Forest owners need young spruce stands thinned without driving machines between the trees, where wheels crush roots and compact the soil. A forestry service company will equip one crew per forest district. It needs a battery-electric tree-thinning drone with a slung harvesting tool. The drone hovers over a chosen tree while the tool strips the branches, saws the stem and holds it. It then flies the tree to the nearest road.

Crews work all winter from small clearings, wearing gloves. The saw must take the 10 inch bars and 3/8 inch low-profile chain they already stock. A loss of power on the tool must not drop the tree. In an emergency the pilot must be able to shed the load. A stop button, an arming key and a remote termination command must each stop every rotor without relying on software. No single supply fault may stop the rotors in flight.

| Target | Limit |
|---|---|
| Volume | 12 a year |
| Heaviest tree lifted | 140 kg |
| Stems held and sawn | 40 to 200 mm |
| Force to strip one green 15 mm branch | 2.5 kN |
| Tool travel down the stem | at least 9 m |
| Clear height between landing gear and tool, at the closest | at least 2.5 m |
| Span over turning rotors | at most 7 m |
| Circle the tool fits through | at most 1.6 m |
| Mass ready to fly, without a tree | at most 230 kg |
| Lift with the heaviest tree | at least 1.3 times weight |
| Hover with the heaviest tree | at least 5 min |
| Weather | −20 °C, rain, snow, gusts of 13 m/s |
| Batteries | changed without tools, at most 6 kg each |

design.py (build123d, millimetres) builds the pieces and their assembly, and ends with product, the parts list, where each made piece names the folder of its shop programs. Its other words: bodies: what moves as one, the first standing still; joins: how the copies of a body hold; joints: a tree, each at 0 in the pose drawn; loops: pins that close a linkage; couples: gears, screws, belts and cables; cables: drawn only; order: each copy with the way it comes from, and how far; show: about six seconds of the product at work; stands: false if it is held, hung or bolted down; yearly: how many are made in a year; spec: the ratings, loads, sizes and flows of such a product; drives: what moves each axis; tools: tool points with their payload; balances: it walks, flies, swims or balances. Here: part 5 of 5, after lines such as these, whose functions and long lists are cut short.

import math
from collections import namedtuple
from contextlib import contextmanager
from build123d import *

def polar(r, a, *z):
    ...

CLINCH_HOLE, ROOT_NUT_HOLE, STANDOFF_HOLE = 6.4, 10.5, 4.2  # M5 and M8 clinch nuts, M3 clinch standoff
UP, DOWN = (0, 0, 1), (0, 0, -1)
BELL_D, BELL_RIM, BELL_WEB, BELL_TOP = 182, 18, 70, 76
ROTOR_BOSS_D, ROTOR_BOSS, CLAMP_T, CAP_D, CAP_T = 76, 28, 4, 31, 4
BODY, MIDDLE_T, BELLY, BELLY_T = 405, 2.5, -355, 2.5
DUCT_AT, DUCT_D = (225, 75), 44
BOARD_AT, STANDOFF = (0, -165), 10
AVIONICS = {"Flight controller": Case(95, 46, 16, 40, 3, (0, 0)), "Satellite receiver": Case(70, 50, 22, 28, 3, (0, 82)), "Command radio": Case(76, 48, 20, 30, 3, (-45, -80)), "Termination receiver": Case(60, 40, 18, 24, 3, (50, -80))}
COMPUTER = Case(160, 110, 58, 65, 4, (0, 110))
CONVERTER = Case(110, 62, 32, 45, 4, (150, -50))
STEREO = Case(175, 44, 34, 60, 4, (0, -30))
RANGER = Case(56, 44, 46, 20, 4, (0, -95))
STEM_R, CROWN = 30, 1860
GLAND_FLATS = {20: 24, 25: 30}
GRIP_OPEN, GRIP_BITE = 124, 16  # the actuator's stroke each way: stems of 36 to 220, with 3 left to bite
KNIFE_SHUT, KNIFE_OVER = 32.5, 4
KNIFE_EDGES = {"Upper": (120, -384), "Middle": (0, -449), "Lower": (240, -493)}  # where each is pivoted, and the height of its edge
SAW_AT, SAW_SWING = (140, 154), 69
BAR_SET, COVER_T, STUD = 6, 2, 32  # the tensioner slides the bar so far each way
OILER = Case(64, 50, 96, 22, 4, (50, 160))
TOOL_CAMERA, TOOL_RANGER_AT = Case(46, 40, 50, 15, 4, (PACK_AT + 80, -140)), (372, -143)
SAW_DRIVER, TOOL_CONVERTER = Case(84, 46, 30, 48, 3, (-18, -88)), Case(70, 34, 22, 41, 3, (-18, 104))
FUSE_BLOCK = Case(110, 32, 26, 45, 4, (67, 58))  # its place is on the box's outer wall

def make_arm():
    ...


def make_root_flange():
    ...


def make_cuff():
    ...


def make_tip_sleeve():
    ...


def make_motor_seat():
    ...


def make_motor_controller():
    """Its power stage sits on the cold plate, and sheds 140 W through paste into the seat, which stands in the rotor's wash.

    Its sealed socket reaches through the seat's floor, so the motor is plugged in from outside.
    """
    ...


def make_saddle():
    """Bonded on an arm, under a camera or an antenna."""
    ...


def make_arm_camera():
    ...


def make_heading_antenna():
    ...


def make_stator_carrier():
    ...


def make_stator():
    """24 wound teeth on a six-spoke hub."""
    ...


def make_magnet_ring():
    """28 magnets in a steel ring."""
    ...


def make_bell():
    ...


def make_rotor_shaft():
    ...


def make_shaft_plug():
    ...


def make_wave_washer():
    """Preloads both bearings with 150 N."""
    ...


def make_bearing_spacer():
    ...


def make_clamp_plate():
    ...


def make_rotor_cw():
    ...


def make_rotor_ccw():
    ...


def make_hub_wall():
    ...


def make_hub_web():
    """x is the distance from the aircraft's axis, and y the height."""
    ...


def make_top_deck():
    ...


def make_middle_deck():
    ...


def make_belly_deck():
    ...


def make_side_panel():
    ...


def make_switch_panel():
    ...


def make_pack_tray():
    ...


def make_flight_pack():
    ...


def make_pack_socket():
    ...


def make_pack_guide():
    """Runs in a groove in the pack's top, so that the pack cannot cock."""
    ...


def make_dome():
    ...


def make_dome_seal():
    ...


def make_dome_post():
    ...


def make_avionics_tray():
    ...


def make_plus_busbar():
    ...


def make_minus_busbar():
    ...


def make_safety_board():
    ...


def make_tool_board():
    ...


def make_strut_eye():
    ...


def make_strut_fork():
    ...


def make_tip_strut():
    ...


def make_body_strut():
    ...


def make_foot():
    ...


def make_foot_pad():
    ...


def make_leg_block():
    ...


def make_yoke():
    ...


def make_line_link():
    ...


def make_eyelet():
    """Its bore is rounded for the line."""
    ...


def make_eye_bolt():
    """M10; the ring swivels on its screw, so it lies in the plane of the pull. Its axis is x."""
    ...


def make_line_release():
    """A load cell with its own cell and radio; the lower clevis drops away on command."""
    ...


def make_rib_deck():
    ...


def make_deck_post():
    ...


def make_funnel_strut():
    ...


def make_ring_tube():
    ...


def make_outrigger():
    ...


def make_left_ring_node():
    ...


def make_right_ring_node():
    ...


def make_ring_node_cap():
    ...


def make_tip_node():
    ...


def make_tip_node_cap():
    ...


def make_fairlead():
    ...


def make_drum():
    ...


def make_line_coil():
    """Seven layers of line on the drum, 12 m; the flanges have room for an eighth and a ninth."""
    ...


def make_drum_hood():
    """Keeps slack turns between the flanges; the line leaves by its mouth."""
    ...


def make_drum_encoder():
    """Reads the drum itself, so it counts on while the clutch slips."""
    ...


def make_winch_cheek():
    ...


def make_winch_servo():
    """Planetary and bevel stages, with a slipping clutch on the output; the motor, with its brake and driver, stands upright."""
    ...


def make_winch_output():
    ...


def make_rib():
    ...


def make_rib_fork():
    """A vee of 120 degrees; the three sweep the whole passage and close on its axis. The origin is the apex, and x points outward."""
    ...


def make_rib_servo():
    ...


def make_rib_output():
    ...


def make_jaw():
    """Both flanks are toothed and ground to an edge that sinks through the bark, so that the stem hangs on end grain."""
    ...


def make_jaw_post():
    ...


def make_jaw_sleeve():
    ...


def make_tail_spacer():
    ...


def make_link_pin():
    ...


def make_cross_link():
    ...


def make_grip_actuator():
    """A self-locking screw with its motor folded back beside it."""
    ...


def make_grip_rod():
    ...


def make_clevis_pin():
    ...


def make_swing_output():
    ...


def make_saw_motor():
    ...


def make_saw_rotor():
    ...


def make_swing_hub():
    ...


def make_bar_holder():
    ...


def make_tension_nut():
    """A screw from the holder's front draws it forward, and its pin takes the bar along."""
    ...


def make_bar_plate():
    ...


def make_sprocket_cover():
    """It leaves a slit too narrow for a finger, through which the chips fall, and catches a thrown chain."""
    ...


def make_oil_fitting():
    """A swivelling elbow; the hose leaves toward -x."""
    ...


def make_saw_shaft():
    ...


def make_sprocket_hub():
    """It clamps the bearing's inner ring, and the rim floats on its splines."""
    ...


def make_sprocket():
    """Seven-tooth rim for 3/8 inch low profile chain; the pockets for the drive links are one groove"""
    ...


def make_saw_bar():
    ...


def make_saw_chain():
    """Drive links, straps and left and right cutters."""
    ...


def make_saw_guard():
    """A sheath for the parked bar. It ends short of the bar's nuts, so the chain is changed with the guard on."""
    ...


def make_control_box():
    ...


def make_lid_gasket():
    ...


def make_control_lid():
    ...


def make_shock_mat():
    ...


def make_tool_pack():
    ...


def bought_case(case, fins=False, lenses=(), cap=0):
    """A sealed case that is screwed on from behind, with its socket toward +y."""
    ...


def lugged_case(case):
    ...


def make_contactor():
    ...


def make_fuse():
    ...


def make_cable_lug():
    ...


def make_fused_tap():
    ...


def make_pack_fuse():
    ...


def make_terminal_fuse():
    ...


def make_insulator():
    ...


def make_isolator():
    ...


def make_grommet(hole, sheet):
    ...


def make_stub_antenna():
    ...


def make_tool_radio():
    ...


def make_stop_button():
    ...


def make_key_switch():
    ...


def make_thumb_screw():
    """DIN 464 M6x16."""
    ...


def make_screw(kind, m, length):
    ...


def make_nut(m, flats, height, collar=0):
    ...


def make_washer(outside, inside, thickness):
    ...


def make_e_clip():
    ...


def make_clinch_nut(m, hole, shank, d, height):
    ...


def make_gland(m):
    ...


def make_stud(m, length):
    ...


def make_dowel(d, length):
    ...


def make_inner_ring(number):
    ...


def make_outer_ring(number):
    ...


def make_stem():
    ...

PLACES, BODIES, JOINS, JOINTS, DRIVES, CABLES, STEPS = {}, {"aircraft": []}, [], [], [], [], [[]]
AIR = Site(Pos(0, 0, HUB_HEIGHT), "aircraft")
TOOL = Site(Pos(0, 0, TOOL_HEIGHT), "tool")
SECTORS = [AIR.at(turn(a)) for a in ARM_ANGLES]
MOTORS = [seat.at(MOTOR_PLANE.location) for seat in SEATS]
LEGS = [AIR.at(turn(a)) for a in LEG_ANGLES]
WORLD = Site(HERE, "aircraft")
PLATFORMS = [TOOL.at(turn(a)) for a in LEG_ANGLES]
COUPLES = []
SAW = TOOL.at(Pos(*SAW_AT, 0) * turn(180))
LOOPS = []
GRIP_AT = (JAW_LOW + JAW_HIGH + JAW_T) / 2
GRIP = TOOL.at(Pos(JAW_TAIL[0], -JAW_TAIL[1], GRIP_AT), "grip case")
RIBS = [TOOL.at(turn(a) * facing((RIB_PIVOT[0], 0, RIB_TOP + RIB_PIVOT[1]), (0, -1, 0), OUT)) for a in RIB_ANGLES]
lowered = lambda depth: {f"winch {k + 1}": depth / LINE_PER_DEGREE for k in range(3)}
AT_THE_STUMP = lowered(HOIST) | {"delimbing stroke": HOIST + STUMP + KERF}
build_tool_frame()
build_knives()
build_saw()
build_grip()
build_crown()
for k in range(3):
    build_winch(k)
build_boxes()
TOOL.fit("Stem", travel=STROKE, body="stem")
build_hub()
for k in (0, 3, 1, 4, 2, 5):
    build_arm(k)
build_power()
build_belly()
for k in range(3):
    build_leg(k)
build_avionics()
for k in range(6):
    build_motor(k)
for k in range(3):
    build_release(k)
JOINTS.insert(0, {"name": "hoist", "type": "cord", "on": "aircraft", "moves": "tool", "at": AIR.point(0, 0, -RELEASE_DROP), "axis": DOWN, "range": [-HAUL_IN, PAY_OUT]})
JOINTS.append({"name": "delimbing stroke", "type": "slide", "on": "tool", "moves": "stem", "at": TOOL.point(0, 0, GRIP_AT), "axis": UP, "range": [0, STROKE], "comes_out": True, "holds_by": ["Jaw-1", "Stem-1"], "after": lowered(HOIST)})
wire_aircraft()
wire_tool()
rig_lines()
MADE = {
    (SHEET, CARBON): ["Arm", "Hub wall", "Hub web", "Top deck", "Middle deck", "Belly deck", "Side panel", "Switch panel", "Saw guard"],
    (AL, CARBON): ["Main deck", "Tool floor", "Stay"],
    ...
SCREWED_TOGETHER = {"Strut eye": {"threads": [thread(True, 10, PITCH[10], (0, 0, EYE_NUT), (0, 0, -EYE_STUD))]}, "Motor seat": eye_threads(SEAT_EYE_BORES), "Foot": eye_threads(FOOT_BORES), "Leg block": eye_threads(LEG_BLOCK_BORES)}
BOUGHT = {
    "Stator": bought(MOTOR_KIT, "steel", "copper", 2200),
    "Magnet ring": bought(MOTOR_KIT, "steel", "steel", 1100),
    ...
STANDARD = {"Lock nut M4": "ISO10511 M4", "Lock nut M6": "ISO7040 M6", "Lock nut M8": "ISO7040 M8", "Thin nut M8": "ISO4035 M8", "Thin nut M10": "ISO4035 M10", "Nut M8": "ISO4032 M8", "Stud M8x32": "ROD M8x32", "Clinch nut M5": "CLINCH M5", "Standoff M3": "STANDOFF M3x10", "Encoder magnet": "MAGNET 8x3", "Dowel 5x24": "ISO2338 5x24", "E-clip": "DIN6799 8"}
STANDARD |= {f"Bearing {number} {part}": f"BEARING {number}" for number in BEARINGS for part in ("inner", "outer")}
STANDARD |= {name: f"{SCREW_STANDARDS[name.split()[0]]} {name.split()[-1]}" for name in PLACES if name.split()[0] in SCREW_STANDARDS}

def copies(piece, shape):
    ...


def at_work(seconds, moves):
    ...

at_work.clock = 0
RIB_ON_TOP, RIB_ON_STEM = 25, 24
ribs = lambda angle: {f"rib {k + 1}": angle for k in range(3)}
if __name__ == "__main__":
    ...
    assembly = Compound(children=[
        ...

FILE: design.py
        *copies("Swing output", make_swing_output()),  # Swing output
        *copies("Saw motor", make_saw_motor()),  # Saw motor
        *copies("Saw rotor", make_saw_rotor()),  # Saw rotor
        *copies("Saw shaft", make_saw_shaft()),  # Saw shaft
        *copies("Swing hub", make_swing_hub()),  # Swing hub
        *copies("Bar holder", make_bar_holder()),  # Bar holder
        *copies("Oil fitting", make_oil_fitting()),  # Oil fitting
        *copies("Tension nut", make_tension_nut()),  # Tension nut
        *copies("Sprocket hub", make_sprocket_hub()),  # Sprocket hub
        *copies("Rim washer", make_washer(22, 6.6, 2)),  # Rim washer
        *copies("Sprocket", make_sprocket()),  # Sprocket
        *copies("Large washer M6", make_washer(18, 6.4, 1.6)),  # Large washer M6
        *copies("Bar plate", make_bar_plate()),  # Bar plate
        *copies("Saw bar", make_saw_bar()),  # Saw bar
        *copies("Saw chain", make_saw_chain()),  # Saw chain
        *copies("Sprocket cover", make_sprocket_cover()),  # Sprocket cover
        *copies("Saw guard", make_saw_guard()),  # Saw guard
        *copies("Chain oiler", bought_case(OILER, cap=20)),  # Chain oiler
        *copies("Jaw post", make_jaw_post()),  # Jaw post
        *copies("Jaw sleeve", make_jaw_sleeve()),  # Jaw sleeve
        *copies("Jaw", make_jaw()),  # Jaw
        *copies("Cross link", make_cross_link()),  # Cross link
        *copies("Link pin", make_link_pin()),  # Link pin
        *copies("Tail spacer", make_tail_spacer()),  # Tail spacer
        *copies("Grip actuator", make_grip_actuator()),  # Grip actuator
        *copies("Grip rod", make_grip_rod()),  # Grip rod
        *copies("Clevis pin", make_clevis_pin()),  # Clevis pin
        *copies("Deck post", make_deck_post()),  # Deck post
        *copies("Rib deck", make_rib_deck()),  # Rib deck
        *copies("Funnel strut", make_funnel_strut()),  # Funnel strut
        *copies("Rib servo", make_rib_servo()),  # Rib servo
        *copies("Rib output", make_rib_output()),  # Rib output
        *copies("Rib", make_rib()),  # Rib
        *copies("Rib fork", make_rib_fork()),  # Rib fork
        *copies("Left ring node", make_left_ring_node()),  # Left ring node
        *copies("Right ring node", make_right_ring_node()),  # Right ring node
        *copies("Tip node", make_tip_node()),  # Tip node
        *copies("Ring tube", make_ring_tube()),  # Ring tube
        *copies("Outrigger", make_outrigger()),  # Outrigger
        *copies("Ring node cap", make_ring_node_cap()),  # Ring node cap
        *copies("Fairlead", make_fairlead()),  # Fairlead
        *copies("Tip node cap", make_tip_node_cap()),  # Tip node cap
        *copies("Drum", make_drum()),  # Drum
        *copies("Line coil", make_line_coil()),  # Line coil
        *copies("Winch cheek", make_winch_cheek()),  # Winch cheek
        *copies("Winch servo", make_winch_servo()),  # Winch servo
        *copies("Winch output", make_winch_output()),  # Winch output
        *copies("Drum hood", make_drum_hood()),  # Drum hood
        *copies("Drum encoder", make_drum_encoder()),  # Drum encoder
        *copies("Shock mat", make_shock_mat()),  # Shock mat
        *copies("Control box", make_control_box()),  # Control box
        *copies("Cable gland M20", make_gland(20)),  # Cable gland M20
        *copies("Gland nut M20", make_nut(20, GLAND_FLATS[20] + 2, 5)),  # Gland nut M20
        *copies("Cable gland M25", make_gland(25)),  # Cable gland M25
        *copies("Gland nut M25", make_nut(25, GLAND_FLATS[25] + 2, 5)),  # Gland nut M25
        *copies("Terminal fuse", make_terminal_fuse()),  # Terminal fuse
        *copies("Fuse block", bought_case(FUSE_BLOCK)),  # Fuse block
        *copies("Sealing washer", make_washer(12, 4.2, 2)),  # Sealing washer
        *copies("Contactor", make_contactor()),  # Contactor
        *copies("Tool board", make_tool_board()),  # Tool board
        *copies("Saw driver", lugged_case(SAW_DRIVER)),  # Saw driver
        *copies("Tool converter", lugged_case(TOOL_CONVERTER)),  # Tool converter
        *copies("Tool pack", make_tool_pack()),  # Tool pack
        *copies("Lid gasket", make_lid_gasket()),  # Lid gasket
        *copies("Control lid", make_control_lid()),  # Control lid
        *copies("Stop button", make_stop_button()),  # Stop button
        *copies("Switch nut", make_nut(22, 28, 6)),  # Switch nut
        *copies("Tool radio", make_tool_radio()),  # Tool radio
        *copies("Tool camera", bought_case(TOOL_CAMERA, lenses=[(0, 28)])),  # Tool camera
        *copies("Stem", make_stem()),  # Stem
        *copies("Middle deck", make_middle_deck()),  # Middle deck
        *copies("Hub wall", make_hub_wall()),  # Hub wall
        *copies("Hub web", make_hub_web()),  # Hub web
        *copies("Top deck", make_top_deck()),  # Top deck
        *copies("Root flange", make_root_flange()),  # Root flange
        *copies("Arm", make_arm()),  # Arm
        *copies("Cuff", make_cuff()),  # Cuff
        *copies("Tip sleeve", make_tip_sleeve()),  # Tip sleeve
        *copies("Motor seat", make_motor_seat()),  # Motor seat
        *copies("Motor controller", make_motor_controller()),  # Motor controller
        *copies("Saddle", make_saddle()),  # Saddle
        *copies("Arm camera", make_arm_camera()),  # Arm camera
        *copies("Heading antenna", make_heading_antenna()),  # Heading antenna
        *copies("Hub grommet", make_grommet(DUCT_D, MIDDLE_T)),  # Hub grommet
        *copies("Insulator", make_insulator()),  # Insulator
        *copies("Plus busbar", make_plus_busbar()),  # Plus busbar
        *copies("Fuse", make_fuse()),  # Fuse
        *copies("Cable lug", make_cable_lug()),  # Cable lug
        *copies("Minus busbar", make_minus_busbar()),  # Minus busbar
        *copies("Fused tap", make_fused_tap()),  # Fused tap
        *copies("Pack fuse", make_pack_fuse()),  # Pack fuse
        *copies("Side panel", make_side_panel()),  # Side panel
        *copies("Switch panel", make_switch_panel()),  # Switch panel
        *copies("Key switch", make_key_switch()),  # Key switch
        *copies("Belly deck", make_belly_deck()),  # Belly deck
        *copies("Safety board", make_safety_board()),  # Safety board
        *copies("Stereo camera", bought_case(STEREO, lenses=[(-60, 28), (60, 28)])),  # Stereo camera
        *copies("Rangefinder", bought_case(RANGER, lenses=[(-13, 20), (13, 20)])),  # Rangefinder
        *copies("Vision computer", bought_case(COMPUTER, fins=True)),  # Vision computer
        *copies("Converter", bought_case(CONVERTER, fins=True)),  # Converter
        *copies("Stub antenna", make_stub_antenna()),  # Stub antenna
        *copies("Pack tray", make_pack_tray()),  # Pack tray
        *copies("Pack socket", make_pack_socket()),  # Pack socket
        *copies("Pack guide", make_pack_guide()),  # Pack guide
        *copies("Leg block", make_leg_block()),  # Leg block
        *copies("Flight pack", make_flight_pack()),  # Flight pack
        *copies("Thumb screw", make_thumb_screw()),  # Thumb screw
        *copies("Strut eye", make_strut_eye()),  # Strut eye
        *copies("Body strut", make_body_strut()),  # Body strut
        *copies("Strut fork", make_strut_fork()),  # Strut fork
        *copies("Tip strut", make_tip_strut()),  # Tip strut
        *copies("Foot", make_foot()),  # Foot
        *copies("Foot pad", make_foot_pad()),  # Foot pad
        *copies("Isolator", make_isolator()),  # Isolator
        *copies("Dome seal", make_dome_seal()),  # Dome seal
        *copies("Dome post", make_dome_post()),  # Dome post
        *copies("Avionics tray", make_avionics_tray()),  # Avionics tray
        *copies("Flight controller", bought_case(AVIONICS["Flight controller"], cap=38)),  # Flight controller
        *copies("Satellite receiver", bought_case(AVIONICS["Satellite receiver"], cap=44)),  # Satellite receiver
        *copies("Command radio", bought_case(AVIONICS["Command radio"], fins=True)),  # Command radio
        *copies("Termination receiver", bought_case(AVIONICS["Termination receiver"])),  # Termination receiver
        *copies("Dome", make_dome()),  # Dome
        *copies("Stator carrier", make_stator_carrier()),  # Stator carrier
        *copies("Stator", make_stator()),  # Stator
        *copies("Magnet ring", make_magnet_ring()),  # Magnet ring
        *copies("Rotor shaft", make_rotor_shaft()),  # Rotor shaft
        *copies("Shaft plug", make_shaft_plug()),  # Shaft plug
        *copies("Wave washer", make_wave_washer()),  # Wave washer
        *copies("Bearing spacer", make_bearing_spacer()),  # Bearing spacer
        *copies("Bell", make_bell()),  # Bell
        *copies("Rotor CW", make_rotor_cw()),  # Rotor CW
        *copies("Clamp plate", make_clamp_plate()),  # Clamp plate
        *copies("Rotor CCW", make_rotor_ccw()),  # Rotor CCW
        *copies("Eye bolt", make_eye_bolt()),  # Eye bolt
        *copies("Line release", make_line_release()),  # Line release
        *copies("Yoke", make_yoke()),  # Yoke
        *copies("Line link", make_line_link()),  # Line link
        *copies("Eyelet", make_eyelet()),  # Eyelet
        *copies("Bearing 6002 inner", make_inner_ring("6002")),  # Bearing 6002 inner
        *copies("Bearing 6002 outer", make_outer_ring("6002")),  # Bearing 6002 outer
        *copies("Bearing 6005 inner", make_inner_ring("6005")),  # Bearing 6005 inner
        *copies("Bearing 6005 outer", make_outer_ring("6005")),  # Bearing 6005 outer
        *copies("Button screw M4x12", make_screw("Button", 4, 12)),  # Button screw M4x12
        *copies("Button screw M4x16", make_screw("Button", 4, 16)),  # Button screw M4x16
        *copies("Button screw M4x25", make_screw("Button", 4, 25)),  # Button screw M4x25
        *copies("Button screw M4x8", make_screw("Button", 4, 8)),  # Button screw M4x8
        *copies("Button screw M5x10", make_screw("Button", 5, 10)),  # Button screw M5x10
        *copies("Button screw M5x12", make_screw("Button", 5, 12)),  # Button screw M5x12
        *copies("Button screw M5x16", make_screw("Button", 5, 16)),  # Button screw M5x16
        *copies("Button screw M5x8", make_screw("Button", 5, 8)),  # Button screw M5x8
        *copies("Button screw M6x12", make_screw("Button", 6, 12)),  # Button screw M6x12
        *copies("Button screw M6x16", make_screw("Button", 6, 16)),  # Button screw M6x16
        *copies("Button screw M8x35", make_screw("Button", 8, 35)),  # Button screw M8x35
        *copies("Cap screw M3x8", make_screw("Cap", 3, 8)),  # Cap screw M3x8
        *copies("Cap screw M4x14", make_screw("Cap", 4, 14)),  # Cap screw M4x14
        *copies("Cap screw M5x12", make_screw("Cap", 5, 12)),  # Cap screw M5x12
        *copies("Cap screw M5x35", make_screw("Cap", 5, 35)),  # Cap screw M5x35
        *copies("Cap screw M5x40", make_screw("Cap", 5, 40)),  # Cap screw M5x40
        *copies("Cap screw M6x16", make_screw("Cap", 6, 16)),  # Cap screw M6x16
        *copies("Cap screw M6x20", make_screw("Cap", 6, 20)),  # Cap screw M6x20
        *copies("Cap screw M6x45", make_screw("Cap", 6, 45)),  # Cap screw M6x45
        *copies("Cap screw M8x16", make_screw("Cap", 8, 16)),  # Cap screw M8x16
        *copies("Cap screw M8x25", make_screw("Cap", 8, 25)),  # Cap screw M8x25
        *copies("Cap screw M8x45", make_screw("Cap", 8, 45)),  # Cap screw M8x45
        *copies("Cap screw M8x110", make_screw("Cap", 8, 110)),  # Cap screw M8x110
        *copies("Clinch nut M5", make_clinch_nut(5, CLINCH_HOLE, 0.9, 8.7, 2)),  # Clinch nut M5
        *copies("Clinch nut M8", make_clinch_nut(8, ROOT_NUT_HOLE, 1.4, 12.7, 5.5)),  # Clinch nut M8
        *copies("Countersunk screw M5x12", make_screw("Countersunk", 5, 12)),  # Countersunk screw M5x12
        *copies("Countersunk screw M5x16", make_screw("Countersunk", 5, 16)),  # Countersunk screw M5x16
        *copies("Countersunk screw M5x20", make_screw("Countersunk", 5, 20)),  # Countersunk screw M5x20
        *copies("Dowel 5x24", make_dowel(5, 24)),  # Dowel 5x24
        *copies("E-clip", make_e_clip()),  # E-clip
        *copies("Encoder magnet", make_dowel(8, 3)),  # Encoder magnet
        *copies("Lock nut M4", make_nut(4, 7, 3.2, 1.8)),  # Lock nut M4
        *copies("Lock nut M6", make_nut(6, 10, 5.2, 1.8)),  # Lock nut M6
        *copies("Lock nut M8", make_nut(8, 13, 6.8, 2.4)),  # Lock nut M8
        *copies("Nut M8", make_nut(8, 13, 6.8)),  # Nut M8
        *copies("Standoff M3", make_washer(STANDOFF_HOLE, 3, STANDOFF)),  # Standoff M3
        *copies("Stud M8x32", make_stud(8, STUD)),  # Stud M8x32
        *copies("Tapping screw 2.9x9.5", make_screw("Tapping", 2.9, 9.5)),  # Tapping screw 2.9x9.5
        *copies("Tapping screw 4.2x13", make_screw("Tapping", 4.2, 13)),  # Tapping screw 4.2x13
        *copies("Tapping screw 4.2x16", make_screw("Tapping", 4.2, 16)),  # Tapping screw 4.2x16
        *copies("Thin nut M8", make_nut(8, 13, 4)),  # Thin nut M8
        *copies("Thin nut M10", make_nut(10, 16, 5)),  # Thin nut M10
    ])

product = {
    "name": "Tree-thinning drone with slung harvesting tool",
    "yearly": 12,
    "pieces": {name: {"folder": name.lower().replace(" ", "_"), "material": material, "finish": finish, **SCREWED_TOGETHER.get(name, {})} for (material, finish), names in MADE.items() for name in names} | BOUGHT | {name: {"bought": size} for name, size in STANDARD.items()},
    "bodies": BODIES,
    "joins": JOINS,
    "joints": JOINTS,
    "loops": LOOPS,
    "couples": COUPLES,
    "drives": DRIVES,
    "tools": [{"on": "Main deck-1", "at": TOOL.point(0, 0, GRIP_AT), "payload_kg": 140}],
    "cables": CABLES,
    "order": STEPS[0],
    "show": [
        at_work(0.6, ribs(RIB_ON_TOP) | {"grip": -GRIP_OPEN, "knives": -KNIFE_SHUT}),  # centre the treetop
        at_work(0.6, ribs(RIB_ON_STEM) | {"knives": 0}),
        at_work(1.7, AT_THE_STUMP),  # down the stem, delimbing
        at_work(0.4, {"grip": 0}),
        at_work(0.8, {"saw feed": SAW_SWING, "saw chain": 3600}),  # fell it
        at_work(0.5, {"saw feed": 0, "saw chain": 5400, "grip": -20}),
        at_work(1.3, lowered(0) | {"delimbing stroke": 0}),  # climb, while ribs and knives stay shut round the stem and keep it upright on its stump
        at_work(0.3, {"grip": 0}),  # hold it under the crown
        at_work(0.9, lowered(-1200)),  # and lift it clear
    ],
    "balances": True,
    "stands": False,
    "spec": {"grams": 177000, "volts": 89, "loads": [
        {"on": "Knife-3", "newtons": 2500, "way": UP, "at": TOOL.point(*polar(STEM_R + 5, KNIFE_EDGES["Lower"][0] + 106), KNIFE_EDGES["Lower"][1] + 5)},
        {"on": "Clamp plate-1", "newtons": 870, "way": MOTORS[0].way(UP), "at": MOTORS[0].point(0, 0, BELL_TOP + ROTOR_BOSS)},
    ]},
}
